# Robot vacuum cleaner for hard floors

**Who needs it, and why**
- A household-goods brand sells low-priced cleaning robots to people in flats who want daily dust removal without effort.
- It buys complete robots from us and renegotiates the price every year.

**Goals**
- Sweep and suck up dust, crumbs and hair, also along walls.
- Turn back from furniture and stairs. Return to the charger unaided.
- Empty and clean without tools.

**Targets**
- 60,000 a year.
- Hard body at most 330 mm across; soft parts may reach further. At most 90 mm high on the floor.
- At most 2.5 kg.
- 14.4 V battery, 25 W when cleaning.
- At least 50 minutes on a hard floor; recharged within 6 hours.
- At least 0.2 m/s.
- 1,000 Pa suction with the inlet sealed.
- Room for 0.25 litres of dirt, up to 0.2 kg.
- Crosses 2 mm floor trims from a standstill.
- Notices a touch of at most 7 N within 80° of straight ahead. Survives a wall at full speed: 110 N on its front.
- IEC 60335-1 and 60335-2-2. Fingers stay safe while it is being emptied.

**Must fit**
- The existing dock: two contacts under the robot, 56 mm apart, 104 mm ahead of its centre; infrared beams at 38 kHz, seen from ahead.
- The existing 19 V, 0.6 A adapter with a 5.5 × 2.1 mm plug.
- The existing cloth holder: two round pockets underneath, 14 mm across, 9 mm deep and 135 mm apart, 43 mm behind the centre.

**Cost**
- 38 euros ex works without dock and accessories, with room to fall 3% a year.

**The maker**
- A plastics moulder with an assembly hall.
- Its tool room builds moulds with two slides at most. Assembly is by hand with screwdrivers; there is no welding equipment.

**Design reasoning**

## What the brief asks of the machine

I measure x to the right, y to the rear and z from the top face toward the floor. The planned mass is 2.0 kg, or 19.6 N. With the centre of mass estimated 22 mm ahead of the middle, each driven wheel carries about 5.3 N and a front caster 9 N.

Three load cases size the structure:

- **2 mm trim.** A 17 mm caster roller needs 9 × 5.5/6.5 = 7.6 N of push. That is 3.8 N a wheel, or 0.12 N m at a 62 mm tyre.
- **Wall.** 110 N on the bumper.
- **Set down on one wheel.** 20 N on one axle.

## Getting dust in with 25 W

Cleaning at full fan speed takes:

- fan 0.9 A and two brushes 0.12 A each: 16.4 W
- wheels: about 2.6 W each
- electronics: about half a watt

That makes 22 W. A main roller brush at 5 W would break the limit and add a motor and gearbox. So suction works alone, and two side brushes bring the dirt to it.

The fan moves an estimated 4 l/s. The mouth's 59.4 × 8.6 mm bore gives 7.8 m/s; one 170 mm wide would give 2.7 m/s. The brushes sweep a 75 mm radius at x ±95.7. They reach 38 mm past the rim and, ahead of the mouth, 10 mm inward of its ends.

| Choice | Taken | Rejected, and why |
|---|---|---|
| Pick-up | narrow mouth, side brushes | main roller: 27 W, more cost |
| Battery | twelve 2/3A NiMH cells, 102 × 34 × 31 | AA cells: 50.5 mm long, too tall for the 44 mm under the board; lying across, three rows take 43.5 of the 46 mm behind the caster and leave no ledge for a hatch. Four lithium cells: lighter, but need protection and a costlier charger |
| Wheels | sprung arms resting on stops | fixed: lose grip when the belly grounds, and cannot report lifting |
| Motors | brushed | brushless: five three-phase drivers against a 38 euro aim |

## Fitting it into a low disc

The body is 300 mm across and 70 mm deep. The bin sits in the middle with the fan behind it, the battery and caster are ahead, and the wheels are at the sides. The brush dishes end at y −22, so the wheel arms start behind them and the axle lies 44 mm behind the centre.

The brush motors stand upright on 16 mm gearboxes and are only 19.5 mm long. The 31 mm wheel motor in that place would leave under 8 mm for tags and bent leads.

## Wheels that report a drop

Each motor lies on its arm's pivot, so it turns in place and its leads barely move. The arm swings 8.3°, about 7 mm at the tyre. On the floor the robot rests on the inner stops, which hold the sole 8.2 mm up. A wheel that drops presses a switch.

The spring pulls 2.5 to 2.9 N at a 29 mm lever: 1.5 to 1.7 N at the tyre. It must stay light, because traction also swings the arm out. The stop unloads at (5.3 − 1.7) × 48.6/35.2 = 5.0 N, and the tyre slips at about 4.5 N.

## One set of gears for two drives

| | Wheel | Side brush |
|---|---|---|
| Ratio | 46/10 × 45/11 × 48/12 = 75 | 46/14 × 45/11 × 40/12 = 45 |
| Output speed | 80 rpm, 0.26 m/s | 145 rpm |
| Rated torque, 65% efficient | 2.5 mN m × 75 × 0.65 = 0.12 N m | 1.5 mN m × 45 × 0.65 = 0.04 N m |
| Needed | 0.12 N m on the trim | to be tested |

Both trains use the same two compound gears, so one mould for each serves four places. PA6 always meshes with acetal. At the wheel bridge's current limit the output gives 0.27 N m, or 18.8 N at the last mesh. With a form factor of about 0.3 that is 18.8/(3.9 × 0.6 × 0.3) = 27 MPa in the teeth. With 20 N on the tyre the end bush holds 20 × 6.5/16.1 = 8.1 N, and the axle's step to 3 mm sees 8.1 × 11.1/2.65 = 34 MPa.

## Air, filter and fingers

Air climbs from the mouth, lifts a rubber flap and drops its dirt. It then rises through a 94 × 44 mm pleated filter and leaves through a 28 mm port. The flap keeps dirt in when the fan stops.

The 54 mm impeller at 14,000 rpm has a tip speed of 39.6 m/s. Then ρu² = 1,880 Pa, and a pressure coefficient of 0.53 gives 1,000 Pa. With the bin out, a grille of 4 mm holes keeps fingers from the blades.

## Feeling furniture and stairs

The bumper slides 4 mm and also swings about either side pin. Two springs of 0.16 N/mm hold it out with 1.9 N. Optical switches trip after 2 mm, at 1.9 + 2 × 2 × 0.16 = 2.5 N from ahead. If only two of its four 4 mm pins stop a 110 N blow, each bends at 55 × 1.3/6.3 = 11 MPa.

Four infrared sensors look down and three look out, all built from the same lens and board. The front pair leads the caster's contact by 24 mm. Braking takes 0.26²/(2 × 4.5) = 7.5 mm, which leaves about 65 ms to react.

## Materials and how they are made

At 60,000 a year moulds pay for nearly everything. Walls are drafted, and only the top shell, lid, bin, bin cover and brush output gear need slides, two at most.

| Pieces | Material | Process |
|---|---|---|
| Chassis, shell, lid, bumper, strip, hatch, scraper carrier, gear and brush cases, wheel covers and hubs, fan housing, bin and cover, filter tray | ABS | injection moulding |
| Bumper window, lenses, key | PC | injection moulding |
| Pinions, second gears, impeller, caster fork, brush cores | PA6 | injection moulding |
| First and output gears, caster roller | acetal | injection moulding |
| Tyres, scraper blade, brush hubs | TPE | moulding; hubs over core and tufts |
| Wheel axles; caster stem | stainless 304; C10C steel, zinc-plated | cold heading |
| Charging pads | nickel-plated brass | stamping |
| Flap and baffles; gasket | rubber; foam | die cutting |
| Bail; springs | stainless 301; stainless 304 and spring steel | bending; coiling |
| Circuit boards | FR4 | etching, placing of components |

Motors, battery, filter, switches, bushes, magnets, pins and screws are bought.

## Wiring and assembly

The main board lies over the battery, with sockets along its edges. Leads with unlike pins get unlike plugs, so a hurried hand cannot swap them. Everything in the top shell ends on one small board. A 15-wire ribbon with a 130 mm loop joins it to the main board, so the shell can lie ahead of the chassis while it is plugged in.

1. Build wheel arms, brush drives, fan and top shell aside.
2. Fit pads, rocker switch, cliff sensors and caster to the chassis.
3. Add wheel arms, covers, springs, brush drives, fan, main board and bin.
4. Plug in the top shell and fasten it with ten screws from below.
5. Add bumper, scraper, battery and hatch. Pack the side brushes loose.

The owner lifts out the bin by its bail, pulls off the brushes and snaps out the caster roller. The battery is behind two screws.

## Check against the brief

| Target | Verdict |
|---|---|
| 60,000 a year | to be tested; at a minute a shot, one cavity needs 1,000 hours a year for each piece in a robot |
| Sweeping, also along walls | to be tested; the brushes reach 38 mm past the rim |
| 330 mm, 90 mm | met: 300 and 78.2 |
| 2.5 kg | met by estimate: 2.0; to be weighed |
| 14.4 V, 25 W | met when cleaning: 22 W; fan or wheels at their current limits briefly exceed it |
| 50 min | to be tested; 14.4 Wh gives 54 min at an estimated 16 W, with the fan at four fifths of its speed (13 × 0.8³ = 6.6 W), but only 39 min at the full 22 W |
| 6 h charge | to be tested; 1.3 Ah at 0.28 A gives 4.6 h |
| 0.2 m/s | met: 0.26 |
| 1,000 Pa | to be tested at full fan speed; four fifths of it gives only 1,000 × 0.8² = 640 Pa. To run 50 min at full speed the pack needs 22 × 50/60/14.4 = 1.3 Ah, which takes about the full 6 h to charge at 0.28 A; the buyer must be asked whether both targets hold at once |
| 0.25 l, 0.2 kg | room met: 107 × 82 × 45 mm less filter, duct and finger scoops is 0.31 l. Only 0.19 l lies below the flap's free edge; if the flap sticks at 0.25 l, the duct must be taller. Bail and cover loops are to be tested with 0.2 kg |
| 2 mm trim | to be tested; needs 7.6 N, tyres hold about 9 |
| Touch, 7 N | to be tested; 2.5 N ahead, estimated 5.6 N at 80° |
| Wall, 110 N | to be tested; the pins see 11 MPa |
| Stairs; return to the dock | to be tested |
| Emptying and cleaning without tools | met for bin, filter and brushes; the roller's snap fit to be tested |
| IEC 60335; safe fingers | to be tested; the grille's holes are 4 mm |
| Dock, adapter, cloth holder | met: pads, receivers and jack at the given sizes; the pockets narrow from 14 to 13.8 mm, so the holder must be tried in them, and they must be widened if it sticks |
| Screwdrivers, no welding | nothing is welded, but press fits, glue and soldered encoder boards also call for hand presses and soldering irons in the hall |
| 38 euros, falling 3% a year | not costed, which must be done before release; brushed motors, NiMH cells, shared gears and few slides serve it |

Weak spots that stay open:

- From a standstill the caster climbs only about 2.5 mm, and its fork clears the floor by 4.5 mm. High sills will stop the robot.
- Wheel travel of 7 mm is short, and the stops unload only a tenth above tyre slip. If a grippy floor lifts the body, the springs must be weaker.
- With its axle behind the centre, the robot needs a 387 mm circle to turn on the spot.
- There is no cliff sensor at the rear, so the robot could back off a stair onto someone. The controller must therefore let it reverse only over floor it has just crossed, which it measures with the wheels' encoders, or straight out of a dock that the instructions keep clear of stairs. Before release this must be tried at a stair edge; if it fails, a rear sensor must be added.
- Nothing stops the fan when the bin is missing; the grille alone protects. Unless it passes with the standard's test probes, a switch must cut the fan when the lid opens.

design.py (build123d, millimetres) builds the pieces and their assembly, and ends with product, the parts list, where each made piece names the folder of its shop programs. Its other words: bodies: what moves as one, the first standing still; joins: how the copies of a body hold; joints: a tree, each at 0 in the pose drawn; stops: copies that meet at the end of a range; couples: gears, screws, belts and cables; followers: pushed along until they touch; springs: their two ends; cables: drawn only; order: each copy with the way it comes from, and how far; show: about six seconds of the product at work; beside: lies by the product; limbs: a latch, tab or flap that bends as part of its piece; yearly: how many are made in a year; spec: the ratings, loads, sizes and flows of such a product; drives: what moves each axis; tools: tool points with their payload. Part 1 of 4:

FILE: design.py
import functools
import math

from build123d import *


# Mouldings in general
WALL, RIB, DRAFT = 2.5, 1.6, 0.6
SHUT_OFF = 3.0  # the lean of an edge along which a mould's halves shut on each other
CORNER_R, ROOT_R = 1.0, 0.8  # inside corners between walls, and at the roots of thin walls and ribs
SIDES = (1, -1)  # right, left
SCREW_PILOT, SCREW_CLEAR, SCREW_BOSS = 2.35, 3.1, 6.0  # thread-forming screw 2.9
SMALL_PILOT, PC_PILOT, SMALL_CLEAR, SMALL_BOSS, SMALL_HEAD = 1.8, 1.9, 2.4, 5.0, 4.6  # thread-forming screw 2.2
TIGHT, RUNNING = 0.05, 0.2  # interference and play on a diameter
PIN_D, PIN_LENGTH, PIN_SEAT = 2.0, 14.0, 1.97  # ISO 2338 pin, and its seat in ABS
PIN_SLIP, PIN_FLOAT = 2.02, 0.2  # the seat of its free end, and how far a slotted one lets it lie off either way

# Body
BODY_R, SOLE, SEAM, SPLIT_Y = 150.0, 70.0, 50.5, 2.0
RIM_TOP, BRIM_R, BRIM_Z = 52.5, 145.7, 58.7
REAR_CREASE_R, FRONT_CREASE_R, FRONT_R, FRONT_Z = 123.0, 117.5, 131.0, 64.0
LEDGE_R, LEDGE_Z, LEDGE_TOP, SCALLOP_R, SCALLOP = 135.2, 54.4, 56.4, 8.5, 2.0
SKIRT = [(128.0, -30.0), (128.0, 64.2), (112.0, 64.2), (112.0, 79.5)]
FACET_AT, FACET_TURN, FACET_SLOPE = (111.8, -22.0), -35.0, 24.0
RING_Y, RING_R, RING_WIDTH, RING_RISE = 70.5, 63.8, 5.0, 0.8
SEGMENT_Y, SEGMENT_R, SEGMENT_RISE = 87.0, 37.5, 0.5
PANEL_X, PANEL_R, PANEL_RISE = 62.5, 117.5, 2.0
GATE_RING_D, GATE_PIP_D, SPLIT_CHAMFER = 9.5, 2.5, 4.0
MOP_AT, MOP_D, MOP_DEPTH = (67.6, 43.3), 14.0, 9.0
SHELL_SCREWS = [(73.2, 101.4), (38.3, 118.6), (78.6, -35.4), (70.0, -103.3)]
SIDE_SCREW = (135.3, -3.0)
TUBE_END, TUBE_BORE, TUBE_D, SIDE_TUBE_D = 26.0, 7.0, 10.6, 7.8
BAY_X, BAY_FRONT, BAY_REAR, BAY_TOP, RAIL_X = 57.6, -34.0, 68.0, 6.2, 40.0
LEAD_FORK, LEAD_FORK_Z = (71.0, 38.0), 27.5

SOLE_RIB_YS, TIE_YS, HOOP_R, SPOKE_ANGLES, SEAM_LIP = (5.0, 25.0, 45.0), (31.0, 60.0), 125.0, (40.0, 54.0, 72.0, 90.0), (1.8, 5.0)  # ribs

# Battery, hatch and charging pads
HATCH_X, HATCH_REAR, HATCH_NOTCH, HATCH_FRONT, HATCH_EAR_X, HATCH_Z = 54.7, -41.3, -87.7, -100.3, 33.5, 68.0
HATCH_SCREW, HATCH_SEAT = (44.2, -94.2), 66.8
HATCH_TAB_X, HATCH_TAB, HATCH_TAB_Z = 28.0, 9.0, 65.8
BATTERY, BATTERY_Y, POCKET, POCKET_Z = (102.0, 34.0, 31.0), -65.5, (103.2, 35.6), 36.5
BATTERY_LEAD, PLUG_WINDOW_AT, PLUG_WINDOW = (-27.0, -58.0), (-32.0, -63.0), (21.0, 24.0)
PAD_AT, PAD, PAD_CORNER, PAD_T, PAD_TOP = (28.0, -104.0), (10.5, 17.0), 1.2, 0.46, 70.4
PAD_TAB, PAD_FOLD = 7.4, 3.5

# Mouth and scraper
MOUTH_Y, MOUTH, MOUTH_TOP = -26.7, (62.0, 11.2), 70.3
CARRIER = [(38.5, -11.5), (61.5, -35.5), (50.0, -35.5), (36.5, -19.6)]
CARRIER_Z, CARRIER_TOP, CARRIER_BANK, CARRIER_RAMP = 68.8, 70.8, 3.5, 30.0
CARRIER_SEAT, CARRIER_BOSS = 69.0, (7.0, 1.0)  # the heads of its screws lie flush
GATE_RELIEF = (5.0, 1.1)  # its recess is eased where its gate's vestige stands
CARRIER_SCREWS = [(0.0, -14.7), (29.5, -14.7), (-29.5, -14.7), (53.3, -32.3), (-53.3, -32.3)]
BLADE_T, BLADE_TOP, BLADE_FOOT, BLADE_WING, WING_SLIT = 1.2, 77.0, 0.8, 16.0, 4.5

# Rocker switch: miniature type for a cut-out of 8.5 x 13.5
ROCKER_AT, ROCKER_POCKET, ROCKER_Z = (72.6, 78.0), (16.2, 22.0), 64.0
ROCKER_BEZEL, ROCKER_BODY, ROCKER_PANEL, ROCKER_THROW = (10.5, 16.0), (8.5, 13.5), 1.6, 20.0

# Infrared sensors
CLIFF_R, CLIFF_ANGLE, SIDE_CLIFF = 128.0, 13.6, (135.2, 15.2)
LENS, LENS_FACE, LENS_FLANGE, LENS_FLANGE_T = (18.0, 7.4), 61.3, (20.4, 9.8), 1.2
SENSOR_BOARD, BAFFLE, LENS_T = (20.0, 9.4, 1.2), (1.0, 5.7), 1.5
WALL_SENSOR_ANGLES, WALL_SENSOR_R, WALL_SENSOR_Z = (0.0, 62.0, -62.0), 131.8, 36.5
DOCK_BOARD, DOCK_Z, DOCK_EYE, SEPTUM = (24.0, 13.0, 1.2), 24.5, (3.9, 1.8), (1.2, 140.4)  # two receivers see the dock's beams, a wall between them

# Caster
CASTER_Y, CUP_D, CUP_Z, CASTER_TURN = -108.6, 39.0, 50.5, 8.0
FORK_R, FORK_Z, FORK_WALL, FORK_GAP, DOME_R, DOME_Y = 18.0, 52.0, 1.6, 16.6, 23.2, 3.0
ROLLER_D, ROLLER_END_D, ROLLER_WIDTH, ROLLER_Z, TRAIL, ROLLER_PIN = 17.0, 13.0, 15.6, 69.7, 8.6, 20.0
VALLEY_R, VALLEY_TOP = 48.0, 66.0
PIN_THROAT = 1.85
STEM_D, STEM_FROM, STEM_TO = 4.0, 41.0, 60.0

# Gears: module, teeth, shift
WHEEL_PINION, BRUSH_PINION = (0.5, 10, 0.35), (0.5, 14, 0.35)
FIRST_WHEEL, FIRST_PINION = (0.5, 46, -0.35), (0.6, 11, 0.35)
SECOND_WHEEL, SECOND_PINION = (0.6, 45, -0.35), (0.6, 12, 0.35)
AXLE_WHEEL, STUB_WHEEL = (0.6, 48, -0.35), (0.6, 40, -0.35)
BACKLASH = 0.15  # of the module
# Heights in both gearboxes, from the motor's face
BOX_FLOOR, BOX_DEPTH, BOX_WALL, PIN_Z, END_PLAY = 1.8, 16.0, 2.0, 1.0, 0.2
PINION_Z, FIRST_Z, SECOND_Z, OUTPUT_Z, OUTPUT_WEB = (2.2, 5.9), (2.6, 5.6, 9.6), (6.2, 9.2, 14.0), (9.9, 13.8), 11.6
FIRST_HUB_Z, GATE_LOBE = 3.8, (3.7, 2.0)  # a lobe on the second gear's hub takes its gate, clear of the thrust face and of the first gear
MOTOR_SCREW_R, MOTOR_BOSS_D, MOTOR_SHAFT_D = 8.5, 6.5, 2.0
MOTOR_SCREW_SEAT, MOTOR_SCREW_LENGTH, MOTOR_THREAD = 2.2, 4.0, 2.5  # a screw enters its can by 1.8

# Wheel modules: X is the body's y and Y its z, from the pivot
# The arm swings from hanging out to the stop on which the robot rides, level with its caster: 7 mm at the tyre
PIVOT_Y, PIVOT_Z, ARM_ANGLE, ARM_SWING = -5.0, 43.0, 13.2, 8.3
CASE_X, CASE_SEAM, CASE_R, CASE_NOSE_R = 107.3, 9.0, 17.7, 15.0
CASE_SCREWS, CASE_BOSS_D = [(39.0, 18.8), (39.0, -18.8), (-6.0, 15.6)], 6.6  # along and across the arm
SLEEVE_D, SLEEVE_LENGTH, TRUNNION_D, TRUNNION_LENGTH = 28.4, 23.5, 8.0, 3.8
THRUST_R, THRUST_ANGLE, THRUST_LENGTH = 17.5, 50.0, 20.3
LUG_R, LUG_Z, STOP_Y, STOP_Z = 29.0, (3.0, 6.0), 11.0, 65.8
WHEEL_MOTOR_D, WHEEL_MOTOR_LENGTH, MOTOR_TAG_R = 24.4, 31.0, 9.0  # 370 can
ENCODER_BOARD, MAGNET_RING = (24.0, 36.0, 1.6), (12.0, 3.0)
AXLE_D, AXLE_END_D, AXLE_Z, COLLAR, BUSH, END_BUSH = 4.0, 3.0, (-16.0, 14.6), (6.4, 1.2), (6.0, 5.6), 3.0
TYRE_D, TYRE_ROOT_D, RIM_D, TYRE_WIDTH, TYRE_X, LUGS, SHORT_LUG = 62.0, 58.0, 53.0, 16.0, 98.0, 18, 0.33
TYRE_TURN, TYRE_STRETCH = {1: 4.0, -1: 10.0}, 0.02
WELL = [(87.0, 10.0), (108.0, 10.0), (108.0, 17.0), (124.0, 17.0), (124.0, 58.5), (108.5, 58.5), (108.5, 73.5), (87.0, 73.5)]
HOUSING = [(86.5, -20.9), (124.4, -20.9), (124.4, 62.2), (109.0, 62.2), (109.0, 76.8), (86.5, 76.8)]
HOUSING_WALL, COVER_ROOF, EAR_T = 1.9, 5.2, 2.5
COVER_SCREWS = [((104.0, -28.2), 90), ((79.2, 25.0), 0), ((98.0, 84.1), -90)]  # place, way to the wall
WHEEL_SPRING_D, WHEEL_SPRING_WIRE, WHEEL_SPRING_LENGTH = 7.0, 0.5, 46.0  # between the middles of its loops' wires
EYE_D, WIRE_IN_EYE, NOSE, HOOK_POST = 2.0, 0.4, (5.0, 2.4), 4.0  # the spring's crossed loops hang in the eyes of two noses
DROP_SWITCH, DROP_AT, FINGER_Y, PLUNGER_Z, PLUNGER_TRAVEL = (5.8, 6.5, 12.8), (120.0, 6.25), 2.0, 16.0, 1.5

# Side brushes
BRUSH_AT, DISH_R, DISH_Z, DISH_HOLE_D, BRUSH_CASE_TOP = (95.7, -60.4), 38.2, 60.2, 27.0, 57.2
STUB_SIDE, STUB_TOP, STUB_SLOT, JOURNAL_D, STUB_WELL_D = 6.0, 62.5, 1.6, 8.6, 10.8
WAIST_SIDE, WAIST_Z = 5.2, (14.5, 15.7, 16.0)  # a groove round the stub, down in its well
BRUSH_TRAIN_TURNS = (175.0, 235.0, -20.0)  # from each axis to the next, output first
BRUSH_SCREWS, BRUSH_EAR_T = [(7.0, 18.6), (-33.8, 11.0), (-27.2, -31.8)], 1.8
BRUSH_MOTOR_D, BRUSH_MOTOR_LENGTH = 32.0, 19.5  # 500 can
BRUSH_HUB_D, BRUSH_ARM_R, BRUSH_R, TUFTS, TUFT_TIP = 26.0, 23.0, 75.0, 3, (7.0, 1.2)
# On its stub a brush clears the gear case by 1.3 and the sole by 1, and its tufts press 2 into the floor
BRUSH_HUB_HEIGHT, BRUSH_SKIRT_Z, TUFT_Z, TUFT_DROOP = 17.0, 3.2, 9.3, 12.0
BRUSH_ON_STUB, BRUSH_BOSS, CORE_D, CORE_Z, CORE_BORE = 14.1, (17.0, 8.4), 10.0, (-0.4, 9.6, 14.0), 6.3
CORE_FINGER, CORE_BEAD, CORE_FIN = (3.2, 1.1, 8.2), 0.45, (14.6, 1.4)
BRUSHES_LIE = [((59.0, 186.0), 63.0), ((-38.0, 178.0), 102.0)]

# Bumper
STROKE, BUMPER_END_Y, BUMPER_FLANGE_R, EDGE_R = 4.0, -4.0, 137.5, 4.0
BAND_Z, GROOVE_TOP, WINDOW_R, WINDOW_T, LAP = 18.0, 21.0, 149.7, 2.2, 1.2
LIP_TOP, LIP_T, STRIP_T = 62.0, 1.4, 2.0
STRIP_SCREW_R, STRIP_SCREW_ANGLES = 143.0, (13.7, 44.1, 79.0)
STRIP_CLEAR, STRIP_HEAD = 2.8, 4.8  # coarse clearance for shank and head: strip and window shrink differently
GUIDE_ANGLES, GUIDE_PAD_R, GUIDE_PAD, GUIDE_PAD_RISE = (22.7, 70.8), 138.6, (9.0, 10.5), 1.4
GUIDE_R, GUIDE_D, GUIDE_PLAY, GUIDE_FLARE, BUMPER_SWING = 136.8, 4.0, 0.4, 3.2, 0.85
BUMPER_SPRING_X, BUMPER_SPRING_Y, BUMPER_SPRING_Z, BUMPER_SPRING_D, BUMPER_SPRING_WIRE = 49.0, (-131.0, -109.0), 46.0, 6.0, 0.4
# A vane cuts its switch's beam after 2 mm. Struck on a flank, the bumper moves the near vane by 3 and the far one by 1
VANE_X, VANE_Y, VANE, OPTO_Z, OPTO, OPTO_GAP, OPTO_EAR = 65.0, -124.0, (1.4, 4.7), 22.0, (16.0, 10.5, 6.0), 8.0, 13.8

# Top shell, lid and key
DECK_R, SHELF_R, SHELF_Z, SHELF_TOP, INNER_WALL_R, INNER_WALL_T, INNER_WALL_TOP = 133.0, 140.8, 2.8, 5.0, 132.6, 1.7, 42.6
LID_X, LID_REAR, LID_T, HINGE_Y, HINGE_Z, LID_OPENS = 70.5, 102.0, 2.4, -46.0, 3.6, 100.0
TONGUE_R, TONGUE_WIDTH, KNUCKLE_R, LID_FOOT_X = 14.0, 14.0, 3.5, 52.0
FINGER_DISH, DISH_UNDER_LID = (34.0, 31.0, 13.0), 9.0
HINGE_PIN_D, HINGE_SEAT, PIN_IN_LID, PIN_IN_SHELL = 3.0, 2.97, 12.0, 8.0  # ISO 8745 grooved pin 3 x 20, its grooves in the lid
LATCH_AT, LATCH = (65.0, 52.0), (6.0, 2.0)
KEY_Y, KEY_D, KEY_BOARD, KEY_BOARD_Z, KEY_SCREW_X, KEY_SWITCH, KEY_GAP = -85.0, 20.0, (72.0, 44.0, 1.6), 9.0, 22.0, 5.0, 0.3  # 6 x 6 x 5 tactile switch
KEY_ARM, KEY_ARM_X, KEY_FOOT, KEY_FOOT_Y = (3.0, 1.2), 5.0, (22.0, 7.0), KEY_Y + 25
DECK_RIB_R, DECK_RIB_ANGLES = 113.0, (46.0, 62.0, 118.0, 134.0)
JACK_Y, JACK_Z = 148.0, 16.0  # 5.5 x 2.1 barrel socket, M8 bush
CLIP_X, CLIP_YS, CLIP_GAP, CLIP_PEG = 83.5, (62.0, 5.0, -56.0), 2.6, (1.4, 5.0, 2.4)
VENT_X, VENT_PITCH, VENTS, VENT_WIDTH, VENT_Z = 14.0, 5.0, 7, 2.4, 28.0

# Main board
MAIN_BOARD, MAIN_BOARD_Y, MAIN_BOARD_Z = (112.0, 72.0, 1.6), -78.0, 26.0
MAIN_SCREWS = [(47.0, -53.0), (12.0, -100.0)]
SOCKET_X, SOCKET_FRONT, SOCKET_REAR, SOCKET_HEIGHT = 51.5, -109.5, -46.5, 6.0
SIDE_SOCKETS = {"wheel": -71.0, "drop": -82.0, "brush": -90.0, "side cliff": -99.0}  # y, on both edges
CLIFF_SOCKET_X = 41.0  # on the front edge, right and left
SOCKETS = {"battery": (-35.0, SOCKET_REAR), "switch": (-23.0, SOCKET_REAR), "fan": (34.0, SOCKET_REAR), "pads": (-25.0, SOCKET_FRONT), "key": (0.0, SOCKET_FRONT)}
ENCODER_SOCKET, SENSOR_LEAD, SENSOR_PITCH, DOCK_LEAD, DOCK_PITCH = (0.0, 19.5), (6.4, 0.0), 1.6, (0.0, -4.2), 3.2

# The key board gathers the leads of the top shell, in sockets that face outward
KEY_BOARD_CENTRE, MOUTH_TO_PINS, MOUTH_TO_PADS, KEY_PLUG_Z = (0.0, 1.0), 6.5, 4.0, 6.1
KEY_FRONT_SOCKETS = {"main": 0.0, "front wall": 22.0, "dock": -23.0}  # x
KEY_SIDE_SOCKETS = {"bump": -90.0, "side wall": -80.0, "jack": -70.0}  # y, on both edges; the jack's on the right only

# Bin
BIN_X, BIN_REAR, BIN_FLOOR, BIN_RIM, BIN_WALL, BIN_TOP = 55.5, 65.0, 61.5, 14.0, 2.0, 6.5
BIN_LEAD_IN, BIN_RAMP, BIN_RIB_X, BIN_RIB_YS, BIN_PLAY = 5.0, 20.0, 47.0, (-20.0, 50.0), 0.3
FLUTE, FLUTE_Y, FLUTE_Z = (4.5, 4.6), -8.0, 19.0  # on the right only: turned round, the bin stands 41 proud
CATCH_Y, CATCH, CATCH_Z, LOOP, LOOP_END, SCOOP, SCOOP_Z = 16.0, (1.1, 10.0), 27.0, (1.8, 17.6), 39.0, (6.0, 22.0), 30.5
BAIL, BAIL_WIRE, BAIL_BEND_R, BAIL_END, BAIL_Z = (28.0, 56.0), 1.6, 9.0, 15.0, 5.2
BAIL_LUG, BAIL_EYE, DIMPLE = (4.8, 4.0), 2.3, (16.0, 26.0)
PARTITION_Y, FLAP, FLAP_T, FLAP_CORNER, FLAP_GLUED, FLAP_OPENS = 52.0, (61.0, 15.2), 0.3, 1.0, 3.8, 60.0
FLAP_ROOT, FLAP_SLOPE, HOOD_SLOPE = (-28.0, 26.4), 55.0, 32.0
FILTER, FILTER_Y, TRAY_T = (94.0, 44.0, 11.0), 23.0, 1.6

# Fan: X is the body's x and Y its -z
FAN_Z, PLATE_T, PORT_D, GASKET_D, GASKET_T = 36.0, 2.0, 28.0, 38.0, 4.0
GRILLE_HOLE, GRILLE_BAR, GRILLE_ROWS = 4.0, 1.4, 5  # too fine for a child's finger
VOLUTE_Y, VOLUTE_R, VOLUTE_WIDE_R, VOLUTE_DEPTH, VOLUTE_WALL = -0.8, 28.8, 38.0, 17.8, 1.6
OUTLET, OUTLET_END, SPOUT = (13.0, 18.0), 26.0, 16.0
VOLUTE_SCREWS = [(23.0, 22.2), (23.0, -23.8), (-29.5, -21.1), (-41.7, 20.0)]
FAN_SCREW, FAN_FOOT_Z, FAN_SADDLE_Y = (50.0, 76.0), 42.5, 112.0
# At 14,000 rpm the blades' tips run at 39 m/s: 1,000 Pa with the mouth sealed, and 4 litres a second with it open
IMPELLER_D, BLADES, BLADE_Z = 54.0, 9, (0.8, 8.8)
FAN_MOTOR_D, FAN_MOTOR_LENGTH, FAN_SHAFT_D, FAN_SCREW_R = 27.7, 38.0, 2.3, 8.0  # 385 can

SUB = Mode.SUBTRACT


# ---------------------------------------------------------------- places and sketches


def polar(r, angle, about=(0.0, 0.0)):
    return (about[0] + r * math.cos(math.radians(angle)), about[1] + r * math.sin(math.radians(angle)))


def ahead(r, angle):
    """A place on the front arc, angle from straight ahead."""
    return polar(r, angle - 90)


def turned(point, angle):
    return polar(math.hypot(*point), math.degrees(math.atan2(point[1], point[0])) + angle)


def both(*points):
    return [(s * x, y) for x, y in points for s in SIDES]


def both_ways(*angles):
    return [s * a for a in angles for s in SIDES]


def lean(height, angle=DRAFT):
    return height * math.tan(math.radians(angle))


def discs(d, *places):
    with BuildSketch(mode=Mode.PRIVATE) as s:
        with Locations(*(places or [(0, 0)])):
            Circle(d / 2)
    return s.sketch


def oblong(size, at=(0, 0), r=0.0, grow=0.0, turn=0.0):
    with BuildSketch(mode=Mode.PRIVATE) as s:
        with Locations(at):
            if r:
                RectangleRounded(size[0] + 2 * grow, size[1] + 2 * grow, r, rotation=turn)
            else:
                Rectangle(size[0] + 2 * grow, size[1] + 2 * grow, rotation=turn)
    return s.sketch


def span(x0, x1, y0, y1, r=0.0):
    return oblong((abs(x1 - x0), abs(y1 - y0)), ((x0 + x1) / 2, (y0 + y1) / 2), r)


def outline(points, r=0.0, grow=0.0):
    with BuildSketch(mode=Mode.PRIVATE) as s:
        Polygon(*points, align=None)
        if grow:
            offset(amount=grow, kind=Kind.INTERSECTION)
        if r:
            fillet(s.vertices(), r)
    return s.sketch


def symmetric(half):
    return half + [(-x, y) for x, y in reversed(half)]


def belt(circles, grow=0.0):
    """The outline of a belt round circles (centre, radius), which are listed anticlockwise."""
    rounds = [(c, r + grow) for c, r in circles]
    pairs = list(zip(rounds, rounds[1:] + rounds[:1]))
    ways = [math.degrees(math.atan2(b[1] - a[1], b[0] - a[0]) - math.acos((p - q) / math.dist(a, b))) for (a, p), (b, q) in pairs]
    with BuildSketch(mode=Mode.PRIVATE) as s:
        with BuildLine():
            for ((a, p), (b, q)), way, onward in zip(pairs, ways, ways[1:] + ways[:1]):
                Line(polar(p, way, a), polar(q, way, b))
                CenterArc(b, q, way, (onward - way) % 360)
        make_face()
    return s.sketch


def slot(a, b, width):
    return belt([(a, width / 2), (b, width / 2)])


def merged(*sketches):
    with BuildSketch(mode=Mode.PRIVATE) as s:
        for sketch in sketches:
            add(sketch)
    return s.sketch


def gear_outline(module, teeth, shift):
    """Involute teeth of 20 degrees, one of them on +X."""
    alpha = math.radians(20)
    base, tip, root = module * teeth / 2 * math.cos(alpha), module * (teeth / 2 + 0.95 + shift), module * (teeth / 2 - 1.25 + shift)
    involute = lambda a: math.tan(a) - a
    half = lambda r: math.degrees((math.pi / 2 + 2 * shift * math.tan(alpha) - BACKLASH / 2) / teeth + involute(alpha) - involute(math.acos(min(base / r, 1))))
    flank = [root, (2 * max(base, root) + tip) / 3, tip] if base < root + 0.1 else [base, (2 * base + tip) / 3, tip]
    with BuildSketch(mode=Mode.PRIVATE) as s:
        edges = []
        for k in range(teeth):
            mid, pitch = 360 * k / teeth, 360 / teeth
            for way in SIDES:
                edges.append(Edge.make_three_point_arc(*(polar(r, mid + way * half(r)) for r in flank)))
                if flank[0] > root:
                    edges.append(Edge.make_line(polar(root, mid + way * half(root)), polar(base, mid + way * half(base))))
            edges.append(Edge.make_line(polar(tip, mid - half(tip)), polar(tip, mid + half(tip))))
            edges.append(Edge.make_line(polar(root, mid + half(root)), polar(root, mid + pitch - half(root))))
        add(Face(Wire(edges)))
    return s.sketch


def centres(a, b):
    return a[0] * (a[1] + b[1]) / 2


def tip_r(gear):
    return gear[0] * (gear[1] / 2 + 1 + gear[2])


# ---------------------------------------------------------------- features


def prism(sketch, z0, z1, narrows=0.0):
    """The sketch, at its size at z0, drawn out to z1; it narrows on the way by that draft, or widens if it is negative."""
    solids = []
    for face in sketch.faces():
        solid = Solid.extrude(Pos(0, 0, z0) * face, (0, 0, z1 - z0))
        if narrows:
            sides = [f for f in solid.faces() if abs(f.normal_at().Z) < 0.01]
            solid = solid.draft(sides, Plane((0, 0, z0), z_dir=(0, 0, z1 - z0)), narrows)
        solids.append(solid)
    return solids


def standing(sketch, tip, root):
    """A boss, rib or pocket that has the sketch's size at its tip and widens to its root."""
    return prism(sketch, tip, root, -DRAFT)


def both_sides(sketch, parting, narrows=DRAFT):
    """A tall block that narrows up and down from the parting."""
    return prism(sketch, parting, parting + 80, narrows)[0].fuse(*prism(sketch, parting, parting - 80, narrows))


def across(sketch, x0, x1):
    """A side view (y, z), drawn out along x."""
    return [Plane.YZ * s for s in prism(sketch, x0, x1)]


def along_y(sketch, y0, y1):
    """A front view (x, z), drawn out along y."""
    return [Plane.XZ * s for s in prism(sketch, -y0, -y1)]


def lathed(sketch, start=0.0, arc=360.0):
    """A section (r, z), revolved about Z."""
    return Solid.revolve(Rot(0, 0, start) * (Plane.XZ * sketch.face()), arc, Axis.Z)


def round_piece(points):
    return lathed(outline(points))


def seats(d, places, mouth, floor, taper=0.0):
    """Cored holes with a lead-in."""
    way = math.copysign(0.3, floor - mouth)
    hole = round_piece([(0, mouth), (d / 2 + 0.3, mouth), (d / 2, mouth + way), (d / 2 - taper, floor), (0, floor)])
    return [Pos(x, y) * hole for x, y in places]


def pilots(d, places, mouth, floor):
    """Drafted holes for thread-forming screws."""
    return seats(d, places, mouth, floor, lean(abs(floor - mouth)))


def pin_ends(first, second):
    """Seats for the free ends of a gearbox's two pins: a hole, and a slot in line with it, which takes up the scatter of their distance."""
    ceiling, floor = BOX_DEPTH - BOX_FLOOR, PIN_Z + PIN_LENGTH + 0.1
    way = math.degrees(math.atan2(second[1] - first[1], second[0] - first[0]))
    long_hole = slot(polar(-PIN_FLOAT, way, second), polar(PIN_FLOAT, way, second), PIN_SLIP)
    return seats(PIN_SLIP, [first], FIRST_Z[2] + END_PLAY, floor) + prism(long_hole, ceiling, floor) + prism(long_hole, ceiling + 0.3, ceiling, -45)


def at_height(edges, z):
    return [e for e in edges if all(abs((e @ k).Z - z) < 0.01 for k in (0, 0.5, 1))]


def blunted(solids, z, r=CORNER_R):
    """The solids, rounded along their end at height z: cut as a pocket, each leaves a fillet round its floor."""
    return [s.fillet(r, at_height(s.edges(), z)) for s in solids]


def inside_corners(part, z=None):
    """The edges at which two faces meet in a hollow; of these only those at height z, if it is given."""
    meeting = {}
    for face in part.faces():
        for edge in face.edges() if z is None else at_height(face.edges(), z):
            meeting.setdefault(edge, []).append(face.normal_at(edge @ 0.5))
    return ShapeList(e for e, normals in meeting.items() if normals[0].cross(normals[-1]).dot(e % 0.5) < -0.5)


def rooted(solids, z, deep, r=CORNER_R):
    """Walls, ribs or bosses, each with a fillet round its root on a floor at height z; they reach into that floor down to deep."""
    grown = []
    for solid in solids:
        box = solid.bounding_box()
        plate = prism(span(box.min.X - 3, box.max.X + 3, box.min.Y - 3, box.max.Y + 3), z, deep)[0]
        whole = solid.fuse(plate).solid()
        whole = whole.fillet(r, inside_corners(whole, z))
        bare = [f for f in whole.faces() if len(at_height(f.edges(), z)) == len(f.edges())]
        grown += whole.cut(*(Solid.extrude(f, (0, 0, deep - z)) for f in bare)).solids()
    return grown


def blended(solids, room, r=ROOT_R):
    """The same on the uneven floor of the chassis's room; each comes with the patch of floor that it stands on."""
    grown = []
    for solid in solids:
        box = solid.bounding_box()
        whole = solid.fuse(*prism(span(box.min.X - 2, box.max.X + 2, box.min.Y - 2, box.max.Y + 2), LEDGE_TOP, SOLE + 3)[0].cut(room).solids()).solid()
        roots = [e for e in inside_corners(whole) if solid.distance_to(e @ 0.5) < 0.01 and e.bounding_box().min.Z > LEDGE_TOP + 0.1]
        grown.append(whole.fillet(r, roots))
    return grown


def upright(edges):
    return [e for e in edges if abs((e % 0.5).Z) > 0.5]


def paired(solids):
    return [*solids, *(s.mirror(Plane.YZ) for s in solids)]


def other_hand(part, plane):
    with BuildPart() as p:
        mirror(part, about=plane)
    return p.part


# ---------------------------------------------------------------- places that follow from the sizes

CLIFFS = [(ahead(CLIFF_R, a), a) for a in both_ways(CLIFF_ANGLE)] + [(at, 90.0) for at in both(SIDE_CLIFF)]
STRIP_SCREWS = [ahead(STRIP_SCREW_R, a) for a in both_ways(*STRIP_SCREW_ANGLES)]
GUIDES = [ahead(GUIDE_R, a) for a in both_ways(*GUIDE_ANGLES)]
WHEEL_STAGES = [(WHEEL_PINION, FIRST_WHEEL), (FIRST_PINION, SECOND_WHEEL), (SECOND_PINION, AXLE_WHEEL)]
BRUSH_STAGES = [(BRUSH_PINION, FIRST_WHEEL), (FIRST_PINION, SECOND_WHEEL), (SECOND_PINION, STUB_WHEEL)]
WHEEL_AXES = [polar(sum(centres(*stage) for stage in WHEEL_STAGES[:k]), ARM_ANGLE) for k in range(4)]  # motor, first, second, axle
BRUSH_AXES = [(0.0, 0.0)]
for stage, way in zip(reversed(BRUSH_STAGES), BRUSH_TRAIN_TURNS):
    BRUSH_AXES.insert(0, polar(centres(*stage), way, BRUSH_AXES[0]))
AXLE_AT = WHEEL_AXES[3]
CASE_BOSSES = [turned(at, ARM_ANGLE) for at in CASE_SCREWS]
WHEEL_MOTOR_SCREWS = [polar(MOTOR_SCREW_R, ARM_ANGLE + a) for a in (90, -90)]
BRUSH_MOTOR_SCREWS = [polar(MOTOR_SCREW_R, BRUSH_TRAIN_TURNS[2] + a, BRUSH_AXES[0]) for a in (90, -90)]
BRUSH_BOX_Z = BRUSH_CASE_TOP - BOX_DEPTH
BRUSH_SEAT = BRUSH_BOX_Z + BOX_FLOOR + BRUSH_EAR_T
COVER_BOSSES = [at for at, _ in COVER_SCREWS]
BRUSH_BOSSES = [(BRUSH_AT[0] + x, BRUSH_AT[1] + y) for x, y in BRUSH_SCREWS]
SPRING_X, SPRING_Y, SPRING_Z = CASE_X + sum(LUG_Z) / 2, PIVOT_Y + WIRE_IN_EYE, PIVOT_Z - LUG_R
HOOK_Y = SPRING_Y + WHEEL_SPRING_LENGTH
POST_Y = HOOK_Y + WIRE_IN_EYE + EYE_D / 2 + 1
FAN_Y = BAY_REAR + PLATE_T
BIN_FRONT, BIN_EDGE = MOUTH_Y - MOUTH[1] / 2, BIN_X + lean(BIN_FLOOR - BIN_RIM)
FLAP_SEAT = Pos(0, *FLAP_ROOT) * Rot(FLAP_SLOPE, 0, 0)
VOLUTE_BACK = VOLUTE_DEPTH + MOTOR_SCREW_SEAT
OPTO_AT = (VANE_X, VANE_Y + 0.5)
OPTO_SCREW = (VANE_X, OPTO_AT[1] + OPTO_EAR)
BLADE_Y = CARRIER[3][1]
WING_TURN = math.degrees(math.atan2(CARRIER[2][1] - CARRIER[3][1], CARRIER[2][0] - CARRIER[3][0]))
RECESS_Z = HINGE_Z + 0.2


# ---------------------------------------------------------------- chassis


def cliff_frame(at, turn, grow):
    return oblong(LENS, at, 1.0 + grow, grow, turn)


def front_block(gap, tip, root):
    """The front of the underside, with its bulges at the cliff sensors and its scallops at the guides, and gap all round it."""
    with BuildPart(mode=Mode.PRIVATE) as p:
        add(standing(discs(2 * (FRONT_R + gap)), tip, root))
        if gap >= 0:
            add(standing(merged(*(cliff_frame(at, turn, 1.7 + gap) for at, turn in CLIFFS[:2])), tip, root))
        add(prism(discs(2 * (SCALLOP_R - gap), *(ahead(FRONT_R + SCALLOP_R - SCALLOP, a) for a in both_ways(*GUIDE_ANGLES))), tip, root, DRAFT), mode=SUB)
    return p.part


def dish(t):
    """The hollow round a brush, open to the side."""
    with BuildSketch(mode=Mode.PRIVATE) as section:
        with BuildLine():
            Polyline((17, DISH_Z), (0, DISH_Z), (0, SOLE + 8), (DISH_R + 4, SOLE + 8), (DISH_R + 4, SOLE + 2.1), (23.5, DISH_Z + 2))
            TangentArc((17, DISH_Z), (23.5, DISH_Z + 2), tangent=(1, 0))
        make_face()
    with BuildPart(mode=Mode.PRIVATE) as p:
        add(lathed(section.sketch, 90, 180))
        add(across(merged(section.sketch, section.sketch.mirror(Plane.YZ)), 0, 50))
    return Pos(*BRUSH_AT, -1.1 * t) * p.part.solid()


def panel_outline(t):
    with BuildSketch(mode=Mode.PRIVATE) as s:
        add(span(t - PANEL_X, PANEL_X - t, RING_Y + t, BODY_R))
        Circle(PANEL_R - t, mode=Mode.INTERSECT)
        fillet(s.vertices(), 4 - t)
    return s.sketch


def split_corner(t=0.0):
    """What the chamfer takes off the rear half, where it faces the bumper's end; t further in."""
    x = BODY_R - SPLIT_CHAMFER - 1.4 * t
    return outline([(x - 1, SPLIT_Y - 1), (x + 12, SPLIT_Y - 1), (x + 12, SPLIT_Y + 12)])


def chassis_skin(t):
    """The underside as a solid, t inside its outer face; for t > 0 it runs on toward the top shell."""
    low, foot = (SEAM - 1, SEAM - 1) if t else (SEAM, LEDGE_Z)
    bevel = (SOLE - FRONT_Z) / (FRONT_R - FRONT_CREASE_R)
    with BuildPart(mode=Mode.PRIVATE) as p:
        add(front_block(-t, SOLE - t, foot))
        add(standing(span(-200, 200, SKIRT[0][1] + 10, 200), SOLE, 0), mode=SUB)
        add(paired(standing(span(SKIRT[0][0] - t, 200, -200, 200), foot, SOLE)), mode=SUB)
        skirt = outline(symmetric(SKIRT), 3.5 - t, -t) & span(-200, 200, SKIRT[0][1] + 6, 200)
        add(standing(skirt, SOLE - t, foot))
        top = SOLE - 1.1 * t
        add(lathed(outline([(FRONT_CREASE_R - 5, top + 5 * bevel), (FRONT_R + 10, top + 5 * bevel), (FRONT_R + 10, top - bevel * (FRONT_R + 10 - FRONT_CREASE_R))]), -148, 116), mode=SUB)
        facet = outline([(-5, top + lean(5, FACET_SLOPE)), (26, top + lean(5, FACET_SLOPE)), (26, top - lean(26, FACET_SLOPE))])
        add(paired([Pos(*FACET_AT) * Rot(0, 0, FACET_TURN - 90) * s for s in across(facet, -34, 12)]), mode=SUB)
        add(paired([dish(t)]), mode=SUB)
        rear = [(0, low), (BODY_R - t + lean(SEAM - low), low), (BODY_R - t, RIM_TOP - 0.3 * t), (BRIM_R - 0.65 * t, BRIM_Z - 0.8 * t), (REAR_CREASE_R - 0.25 * t, SOLE - t), (0, SOLE - t)]
        add(round_piece(rear) & both_sides(span(-200, 200, SPLIT_Y + t, 200), low if t else LEDGE_Z))
        add(paired(standing(split_corner(t), low, SOLE)), mode=SUB)
        add(prism(panel_outline(t), SOLE - t, SOLE + PANEL_RISE - t, 20))
    return p.part.solid()


def hatch_outline(grow):
    with BuildSketch(mode=Mode.PRIVATE) as s:
        add(outline(symmetric([(HATCH_X, HATCH_REAR), (HATCH_X, HATCH_FRONT), (HATCH_EAR_X, HATCH_FRONT), (HATCH_EAR_X, HATCH_NOTCH)]), grow=grow))
        fillet(s.vertices().group_by(Axis.Y)[0], 6 + grow)
        fillet([v for v in s.vertices() if abs(v.Y - HATCH_NOTCH + grow) < 0.01], 5 - grow)
        fillet(s.vertices().group_by(Axis.Y)[-1], 1.5 + grow)
    return s.sketch


def carrier_outline(grow=0.0):
    return outline(symmetric(CARRIER), 1.0, grow)


def scraper_recess(grow):
    (x0, y0), (x1, y1), (x2, y2), (x3, y3) = CARRIER
    return outline(symmetric([(x0, y0), (x1, y1), (x2 - 1.7, y2), (x3 - 0.7, y3 - BLADE_T)]), 1.2, grow)


def scraper_bank():
    """The sole rises behind the scraper's carrier, flush with it."""
    (x0, y0), (x1, y1), (x2, _), (x3, y3) = CARRIER
    slope = math.degrees(math.atan2(CARRIER_BANK, CARRIER_TOP - SOLE))
    bank = prism(outline(symmetric([(x0, y0), (x1 + lean(10, 90 + WING_TURN), y1 - 10)]), 1.2, 0.6), CARRIER_TOP, SOLE, -slope)[0]
    behind = outline(symmetric([(x1 + 10, 0), (x1 + 10, y1), ((x1 + x2) / 2, y1), ((x0 + x3) / 2, (y0 + y3) / 2)]))
    return bank & prism(behind, SOLE, CARRIER_TOP)[0]


def guide_slots(grow):
    """They open out behind the bumper's pins, so that it can swing about either side pin, which bears on its slot's straight outer wall."""
    r, slots = GUIDE_D / 2 + GUIDE_PLAY, []
    for angle, outward in zip(GUIDE_ANGLES, (GUIDE_FLARE, 0)):
        x, y = ahead(GUIDE_R, angle)
        rest, home = y + GUIDE_PLAY - 0.05, y + STROKE - GUIDE_PLAY + 0.05
        slots.append(belt([((x, rest), r), ((x + outward, home), r), ((x - GUIDE_FLARE, home), r)], grow))
    return merged(*slots, *(s.mirror(Plane.YZ) for s in slots))


def bay_ribs():
    """Ribs with ramped tops guide the bin: two hold it against the gasket, and four stand beside it."""
    top, flare = BAY_TOP + 0.3, lean(BIN_FLOOR - BAY_TOP - 0.3)
    front = span(BIN_RIB_X - 0.6, BIN_RIB_X + 0.6, BAY_FRONT - 1.2, BIN_FRONT - flare - 0.05)
    sides = [span(BIN_X + flare + BIN_PLAY, BAY_X + 1.2, y - 0.6, y + 0.6) for y in BIN_RIB_YS]
    funnel = prism(bin_outline(BIN_RIM), BIN_RIM, BAY_TOP, -BIN_RAMP)
    return [rib.cut(*funnel) for rib in paired(standing(merged(front, *sides), top, SOLE - 1))]


def housing_outline(grow):
    return outline(HOUSING, 2.2 if grow else 1.0, grow)


def housing_bearings():
    """Seats of a wheel arm's sleeve and trunnion, half in the chassis and half in the cover."""
    pivot = (PIVOT_Y, PIVOT_Z)
    return across(discs(SLEEVE_D + RUNNING, pivot), HOUSING[0][0] - 4, HOUSING[0][0] + 1.5) + across(discs(TRUNNION_D + RUNNING, pivot), HOUSING[1][0] - 1.5, HOUSING[1][0] + 3.2)


def chassis_frame():
    """The bin's bay with its rails and ribs, tied to the wheel housings."""
    inner = SOLE - WALL
    bay_x, bay_y = BAY_X + lean(inner - BAY_TOP), BAY_FRONT - lean(inner - BAY_TOP)
    bay = span(-bay_x - RIB, bay_x + RIB, bay_y - RIB, BAY_REAR + 10, 3 + RIB) - span(-bay_x, bay_x, bay_y, BAY_REAR + 20, 3)
    with BuildPart(mode=Mode.PRIVATE) as p:
        add([
            *standing(bay & span(-99, 99, -99, FAN_Y), BAY_TOP, SOLE - 1),
            *paired(standing(housing_outline(HOUSING_WALL), PIVOT_Z, SOLE - 1)),
            *paired(standing(merged(*(span(bay_x + 0.5, HOUSING[0][0] - 0.8, y - RIB / 2, y + RIB / 2) for y in TIE_YS)), PIVOT_Z + 0.5, SOLE - 1)),
            *paired(standing(span(RAIL_X - 0.8, RAIL_X + 0.8, 0, BIN_REAR - 5), BIN_FLOOR, SOLE - 1)),
            *standing(merged(*(oblong((2 * BAY_X + 2, RIB), (0, y)) for y in SOLE_RIB_YS)), BIN_FLOOR + 0.5, SOLE - 1),
        ])
        # A rib that runs in the bin's flute, and the web of a fork that holds the leads beside the bay
        add([
            *standing(span(BIN_X - FLUTE[0] + 0.8, BAY_X + 1.2, FLUTE_Y - 0.7, FLUTE_Y + 0.7), FLUTE_Z + 1, SOLE - 1),
            *standing(span(bay_x + 0.5, LEAD_FORK[0], LEAD_FORK[1] - 0.55, LEAD_FORK[1] + 0.55), LEAD_FORK_Z, SOLE - 1),
        ])
        fillet(upright(inside_corners(p.part)), CORNER_R)
    return rooted(p.part.solids(), inner, SOLE - 1, ROOT_R)


def chassis_inside():
    """Tubes, walls, cups and bosses inside the chassis, trimmed to its underside."""
    inner, room, hatch_back = SOLE - WALL, chassis_skin(WALL), HATCH_Z - 2.3
    sx, (sy0, sy1), half = BUMPER_SPRING_X, BUMPER_SPRING_Y, BUMPER_SPRING_D / 2 + 1.3
    ties = [oblong((5, RIB), polar(4, way, at), turn=way) for at, way in COVER_SCREWS]
    channel = span(sx - half - 1.3, sx + half + 1.3, sy0 + 9, sy1 + 1.3) - span(sx - half, sx + half, sy0, sy1)
    on_the_rim = prism(span(COVER_BOSSES[2][0], BODY_R, SPLIT_Y + WALL - 1, BODY_R), LEDGE_TOP, inner - 1)[0]
    # The side sensors' frames run on into the wall ahead of them
    frames = merged(*(cliff_frame(at, turn, 1.5) for at, turn in CLIFFS), *(span(x - LENS[1] / 2 - 1.5, x + LENS[1] / 2 + 1.5, SPLIT_Y + WALL - 0.5, y) for x, y in both(SIDE_CLIFF)))
    with BuildPart(mode=Mode.PRIVATE) as p:
        # The frame, the wheel housings with their bosses and half bearings, and the fan motor's saddle
        add([
            *chassis_frame(),
            *paired([blended(standing(housing_outline(HOUSING_WALL), PIVOT_Z, SOLE - 1), room)[0] & on_the_rim]),
            *paired(standing(merged(discs(SCREW_BOSS, *COVER_BOSSES), *ties), PIVOT_Z, SOLE)),
            *rooted(standing(span(-12, 12, FAN_SADDLE_Y - 0.8, FAN_SADDLE_Y + 0.8), FAN_Z + 10, SOLE), inner + PANEL_RISE, SOLE, ROOT_R),
        ])
        add([
            *paired(blunted(prism(housing_outline(0), PIVOT_Z, inner, DRAFT), inner, 0.7) + housing_bearings()),
            *along_y(discs(FAN_MOTOR_D + 0.2, (0, FAN_Z)), FAN_SADDLE_Y - 3, FAN_SADDLE_Y + 3),
        ], mode=SUB)
        # Wheel stops, the channels of the bumper's springs, the bin's guides, and the prong of the leads' fork
        add([
            *paired(prism(span(CASE_X + 2, CASE_X + 7, STOP_Y - 2, STOP_Y + 2), STOP_Z, SOLE)),
            *paired(standing(channel, BUMPER_SPRING_Z - 3, SOLE) + standing(span(sx - 0.7, sx + 0.7, sy0 + 9, sy1 + 0.5), BUMPER_SPRING_Z + BUMPER_SPRING_D / 2 + 0.5, SOLE)),
            *bay_ribs(),
            *standing(oblong((2.5, 1.2), LEAD_FORK), BAY_TOP + 0.6, SOLE - 1),
        ])
        # Ribs through the rear tubes; a web joins each end of the hoop to a cover's boss
        bx, by = COVER_BOSSES[2]
        add(paired(standing(outline([(bx - 5, by), (bx - 2.2, by - SCREW_BOSS), (bx, by - SCREW_BOSS), (bx, by)]), SEAM, SOLE)))
        hoop = (discs(2 * HOOP_R + RIB) - discs(2 * HOOP_R - RIB)) & span(-200, 200, polar(HOOP_R, SPOKE_ANGLES[0] - 0.3)[1], 200)
        spokes = [oblong((BODY_R - HOOP_R, RIB), polar((BODY_R + HOOP_R) / 2, a), turn=a) for a in {*SPOKE_ANGLES, *(180 - a for a in SPOKE_ANGLES)}]
        add(blended(standing(hoop, SEAM + 0.5, SOLE), room) + standing(merged(*spokes), SEAM + 0.5, SOLE))
        # The backs of the pockets
        battery = blunted(prism(oblong(POCKET, (0, BATTERY_Y), 4.2, 2.2), SOLE, POCKET_Z - 2.2, DRAFT), POCKET_Z - 2.2, 2.2)
        add([
            *standing(frames, LEDGE_Z, SOLE),
            *rooted(standing(discs(MOP_D + 3.6, *both(MOP_AT)), SOLE - MOP_DEPTH - 2, SOLE - 1), inner, SOLE - 1),
            *rooted(standing(oblong(ROCKER_POCKET, ROCKER_AT, 2.5, 1.7), ROCKER_Z - ROCKER_PANEL, SOLE - 1), inner, SOLE - 1),
            *prism(hatch_outline(2), hatch_back, SOLE),
            *prism(scraper_recess(3.5), CARRIER_Z - 2.3, SOLE),
            *prism(discs(CARRIER_BOSS[0] + 3, *CARRIER_SCREWS), CARRIER_Z, CARRIER_Z - CARRIER_BOSS[1] - 1.8),
            *rooted(battery, hatch_back, SOLE),
            *blended(prism(discs(CUP_D + 4, (0, CASTER_Y)), SOLE, CUP_Z - 2.3, DRAFT), room, CORNER_R),
        ])
        # Screw tubes and bosses
        *free, at_wall = SHELL_SCREWS
        add([
            *paired(blended(standing(discs(TUBE_D, *free), TUBE_END - 1, SOLE), room) + standing(discs(TUBE_D, at_wall), TUBE_END - 1, SOLE)),
            *paired(blended(standing(discs(SCREW_BOSS, FAN_SCREW), FAN_FOOT_Z, SOLE), room)),
            *rooted(standing(discs(SCREW_BOSS, *both(COVER_BOSSES[1])), PIVOT_Z, SOLE - 1), inner, SOLE - 1, ROOT_R),
            *standing(discs(SCREW_BOSS, *both(*BRUSH_BOSSES)), BRUSH_SEAT, SOLE),
            *standing(discs(SMALL_BOSS, *CARRIER_SCREWS), BIN_FLOOR, SOLE),
            *standing(discs(11, *both(HATCH_SCREW)), HATCH_SEAT - 3.6, SOLE),
            *standing(discs(SCREW_BOSS, *both(HATCH_SCREW)), HATCH_SEAT - 11.5, HATCH_SEAT - 3),
            *rooted(standing(discs(SCREW_BOSS, *both(MAIN_SCREWS[0])), MAIN_BOARD_Z, POCKET_Z - 1), POCKET_Z - 2.2, POCKET_Z - 1, ROOT_R),
            *rooted(standing(discs(SCREW_BOSS, *both(MAIN_SCREWS[1])), MAIN_BOARD_Z, CUP_Z - 1), CUP_Z - 2.3, CUP_Z - 1, ROOT_R),
            *rooted(standing(discs(STEM_D + 4.5, (0, CASTER_Y)), STEM_FROM + END_PLAY, CUP_Z - 1), CUP_Z - 2.3, CUP_Z - 1),
        ])
        add(chassis_skin(WALL / 2).fuse(*prism(discs(2 * BRIM_R), 0, LEDGE_Z + 0.5)), mode=Mode.INTERSECT)
    return p.part

@functools.cache
def make_chassis():
    inner, ahead_of_panel = SOLE - WALL, span(-RING_R, RING_R, 0, RING_Y + 0.5)
    plinth = slot((0, RING_Y), (0, BODY_R), 2 * RING_R) - (discs(2 * (RING_R - RING_WIDTH), (0, RING_Y)) & ahead_of_panel)
    rear_bevel = math.degrees(math.atan2(BRIM_R - REAR_CREASE_R, SOLE - BRIM_Z))
    ledge = merged(discs(2 * LEDGE_R), guide_slots(1.7), discs(SIDE_TUBE_D + 1.2, *both(SIDE_SCREW)))
    windows = merged(*(cliff_frame(at, turn, 0) for at, turn in CLIFFS))
    tab_slots = merged(*(oblong((PAD_TAB + 0.1, 1.4), (PAD_AT[0], PAD_AT[1] + end * (PAD[1] / 2 - 0.5))) for end in SIDES))
    with BuildPart() as p:
        # The underside, the ledge that the bumper's strip slides on, the scraper's bank, the raised ring that runs on into the panel, and the segment
        add([
            chassis_skin(0),
            scraper_bank(),
            prism(plinth, SOLE, SOLE + RING_RISE)[0] & prism(discs(2 * REAR_CREASE_R - 0.4), SOLE, SOLE + RING_RISE, rear_bevel)[0],
            *prism(ledge & span(-200, 200, -200, SPLIT_Y + 1), LEDGE_Z, LEDGE_TOP),
            *prism(discs(2 * SEGMENT_R, (0, SEGMENT_Y)) & ahead_of_panel, SOLE, SOLE + SEGMENT_RISE),
        ])
        add(chassis_skin(WALL), mode=SUB)
        add([chassis_inside(), *standing(discs(SIDE_TUBE_D, *both(SIDE_SCREW)), TUBE_END, LEDGE_Z + 0.5)])
        # Ribs tie the side tubes to the wall behind them
        add(paired(standing(span(SIDE_SCREW[0] - RIB, SIDE_SCREW[0] + RIB, SIDE_SCREW[1], SPLIT_Y + 0.5), SEAM + 0.5, LEDGE_Z + 0.4)))
        # A lip locates the top shell
        lip_r, (lip_t, lip_h) = BODY_R - WALL - 0.1, SEAM_LIP
        lip = [(lip_r - 0.3, SEAM - lip_h), (lip_r, SEAM), (lip_r + 1, SEAM), (lip_r + 1, RIM_TOP), (lip_r - lip_t, RIM_TOP + 3.6), (lip_r - lip_t + 0.3, SEAM - lip_h)]
        add(lathed(outline(lip), 4, 172))
        # Wheel wells, mouth, brush holes, cliff windows, guide slots and the gate's mark
        add([
            *paired(prism(outline(WELL, 1.5), inner - ROOT_R, SOLE)),
            *prism(oblong(MOUTH, (0, MOUTH_Y), 2.4, 0.4), inner, SOLE, -DRAFT),
            *prism(oblong(MOUTH, (0, MOUTH_Y), 2.4, 0.4), inner, CARRIER_Z - 2.3, -35),
            *prism(discs(DISH_HOLE_D, *both(BRUSH_AT)), DISH_Z - 3, DISH_Z + 1),
            *standing(windows, LENS_FACE, LEDGE_Z),
            *standing(windows, LENS_FACE, SOLE),
            *prism(guide_slots(0), LEDGE_Z, LEDGE_TOP + 0.5),
            *prism(discs(GATE_RING_D) - discs(GATE_PIP_D), SOLE, SOLE - 0.6, 15),
        ], mode=SUB)
        # Pockets for the cloth holder, rocker, scraper, hatch, pads and caster
        add([
            *blunted(prism(discs(MOP_D, *both(MOP_AT)), SOLE, SOLE - MOP_DEPTH, DRAFT), SOLE - MOP_DEPTH, ROOT_R),
            *prism(oblong(ROCKER_POCKET, ROCKER_AT, 0.8), SOLE, ROCKER_Z, DRAFT),
            *prism(oblong(ROCKER_BODY, ROCKER_AT, grow=0.05), ROCKER_Z, ROCKER_Z - 2),
            *prism(merged(scraper_recess(0.2), oblong(GATE_RELIEF, (0, CARRIER[0][1]))), CARRIER_Z, CARRIER_TOP, -2),
            *prism(discs(CARRIER_BOSS[0] + 0.3, *CARRIER_SCREWS) & carrier_outline(0.15), CARRIER_Z, CARRIER_Z - CARRIER_BOSS[1]),
            *prism(hatch_outline(0.3), HATCH_Z, SOLE),
            *paired(prism(oblong(PAD, PAD_AT, 1.7, 0.2), PAD_TOP - PAD_T, SOLE)),
            *blunted(prism(discs(CUP_D, (0, CASTER_Y)), SOLE, CUP_Z, DRAFT), CUP_Z)[0].cut(*prism(discs(STEM_D + 4.5, (0, CASTER_Y)), CUP_Z, FORK_Z - 0.1)).solids(),
        ], mode=SUB)
        # The battery's pocket, the window through which its plug is reached, and the windows for the tabs of hatch and pads
        add([
            *blunted(prism(oblong(POCKET, (0, BATTERY_Y), 2), SOLE, POCKET_Z, DRAFT), POCKET_Z),
            *prism(oblong(PLUG_WINDOW, PLUG_WINDOW_AT, 3), POCKET_Z, POCKET_Z - 2.5),
            *paired(prism(oblong((HATCH_TAB + 1, 4.2), (HATCH_TAB_X, HATCH_REAR - 1.8)), HATCH_Z, HATCH_Z - 2.5 - CORNER_R)),
            *paired(prism(oblong((HATCH_TAB + 1, 4), (HATCH_TAB_X, HATCH_REAR + 1)), inner, HATCH_Z - 2.5)),
            *prism(discs(8.2, *both(HATCH_SCREW)), HATCH_Z, HATCH_SEAT - 1.6),
            *paired(prism(tab_slots, SOLE, inner - 0.3)),
        ], mode=SUB)
        # Bores of the screw tubes, the caster's bearing, and pilot holes
        add([
            *standing(discs(TUBE_BORE, *both(*SHELL_SCREWS)), TUBE_END + WALL, SOLE + RING_RISE),
            *standing(discs(SMALL_HEAD, *both(SIDE_SCREW)), TUBE_END + WALL, LEDGE_TOP),
            *prism(discs(SCREW_CLEAR, *both(*SHELL_SCREWS)) + discs(SMALL_CLEAR, *both(SIDE_SCREW)), TUBE_END, TUBE_END + WALL),
            *prism(discs(SCREW_BOSS + 0.3, *both(*SHELL_SCREWS)), TUBE_END, TUBE_END - 1, -15),
            *seats(STEM_D + RUNNING, [(0, CASTER_Y)], STEM_FROM + END_PLAY, FORK_Z),
            *pilots(SCREW_PILOT, both(*COVER_BOSSES), PIVOT_Z, DISH_Z + 2.5),
            *pilots(SCREW_PILOT, both(*BRUSH_BOSSES), BRUSH_SEAT, DISH_Z - 3),
            *pilots(SCREW_PILOT, both(FAN_SCREW), FAN_FOOT_Z, inner - 1),
            *pilots(SCREW_PILOT, both(MAIN_SCREWS[0]), MAIN_BOARD_Z, POCKET_Z - 1.6),
            *pilots(SCREW_PILOT, both(MAIN_SCREWS[1]), MAIN_BOARD_Z, CUP_Z - 2),
            *pilots(SMALL_PILOT, CARRIER_SCREWS, CARRIER_Z - CARRIER_BOSS[1], BIN_FLOOR),
            *pilots(SCREW_PILOT, both(HATCH_SCREW), HATCH_SEAT - 1.6, HATCH_SEAT - 10.2),
        ], mode=SUB)
    return p.part


def make_battery_hatch():
    with BuildPart() as p:
        add(prism(hatch_outline(0), HATCH_Z, SOLE))
        add(prism(discs(7.9, *both(HATCH_SCREW)), HATCH_Z, HATCH_SEAT - 1.6))
        add(prism(discs(5.9, *both(HATCH_SCREW)), HATCH_SEAT, SOLE, -6) + prism(discs(SCREW_CLEAR, *both(HATCH_SCREW)), HATCH_SEAT - 2, HATCH_SEAT), mode=SUB)
        # Two tabs hook under the chassis
        under = SOLE - WALL - 0.1
        tab = outline([(HATCH_REAR - 1.5, HATCH_Z), (HATCH_REAR, HATCH_Z), (HATCH_REAR, under), (HATCH_REAR + 1, under), (HATCH_REAR + 1.7, under - 0.4), (HATCH_REAR + 1.7, HATCH_TAB_Z), (HATCH_REAR - 1.5, HATCH_TAB_Z)])
        add(paired(across(tab, HATCH_TAB_X - HATCH_TAB / 2, HATCH_TAB_X + HATCH_TAB / 2)))
    return p.part


PAD_LEG = PAD_TOP - SOLE + WALL - PAD_T
PAD_TAB_END = PAD_LEG + 3 * math.pi / 4 * PAD_T + PAD_FOLD


def make_charging_pad(folded=True):
    """Its face is z = 0. Two tabs go through the chassis and are folded over behind it."""
    end, bend = PAD[1] / 2, 2 * PAD_T
    knee = lambda z, way: (discs(2 * bend, (end - bend, z)) - discs(2 * PAD_T, (end - bend, z))) & span(end - bend, end, z, z + way * bend)
    tab = [knee(-bend, 1), span(end - PAD_T, end, -bend, -PAD_LEG if folded else -PAD_TAB_END)]
    if folded:
        tab += [knee(-PAD_LEG, -1), span(end - bend - PAD_FOLD, end - bend, -PAD_LEG - bend, -PAD_LEG - PAD_T)]
    with BuildPart() as p:
        with BuildSketch(Plane.XY.offset(-PAD_T)):
            RectangleRounded(PAD[0], PAD[1] - 2 * bend, PAD_CORNER)
        extrude(amount=PAD_T)
        leg = across(merged(*tab), -PAD_TAB / 2, PAD_TAB / 2)
        add(leg + [s.mirror(Plane.XZ) for s in leg])
    return p.part


def blade_foot(grow):
    return span(-CARRIER[3][0] + 2 - grow, CARRIER[3][0] - 2 + grow, BLADE_Y - 0.5, BLADE_Y + 2.4 + grow) - discs(CARRIER_BOSS[0] + 0.4 - 2 * grow, *CARRIER_SCREWS)


def make_scraper_carrier():
    tip, run = CARRIER[1][1], lean(CARRIER_TOP - SOLE, 90 - CARRIER_RAMP)
    with BuildPart() as p:
        add(prism(carrier_outline(), CARRIER_Z, CARRIER_TOP) + prism(discs(CARRIER_BOSS[0], *CARRIER_SCREWS) & carrier_outline(), CARRIER_Z, CARRIER_Z - CARRIER_BOSS[1]))
        add(prism(blade_foot(0.1), CARRIER_Z, CARRIER_Z + BLADE_FOOT), mode=SUB)
        add(prism(discs(SMALL_CLEAR, *CARRIER_SCREWS), CARRIER_Z - CARRIER_BOSS[1], CARRIER_SEAT) + prism(discs(SMALL_HEAD - 0.2, *CARRIER_SCREWS), CARRIER_SEAT, CARRIER_TOP), mode=SUB)
        # Its front ends ride up a sill
        add(across(outline([(tip, SOLE), (tip + run, CARRIER_TOP), (tip, CARRIER_TOP)]), -BODY_R, BODY_R), mode=SUB)
    return p.part
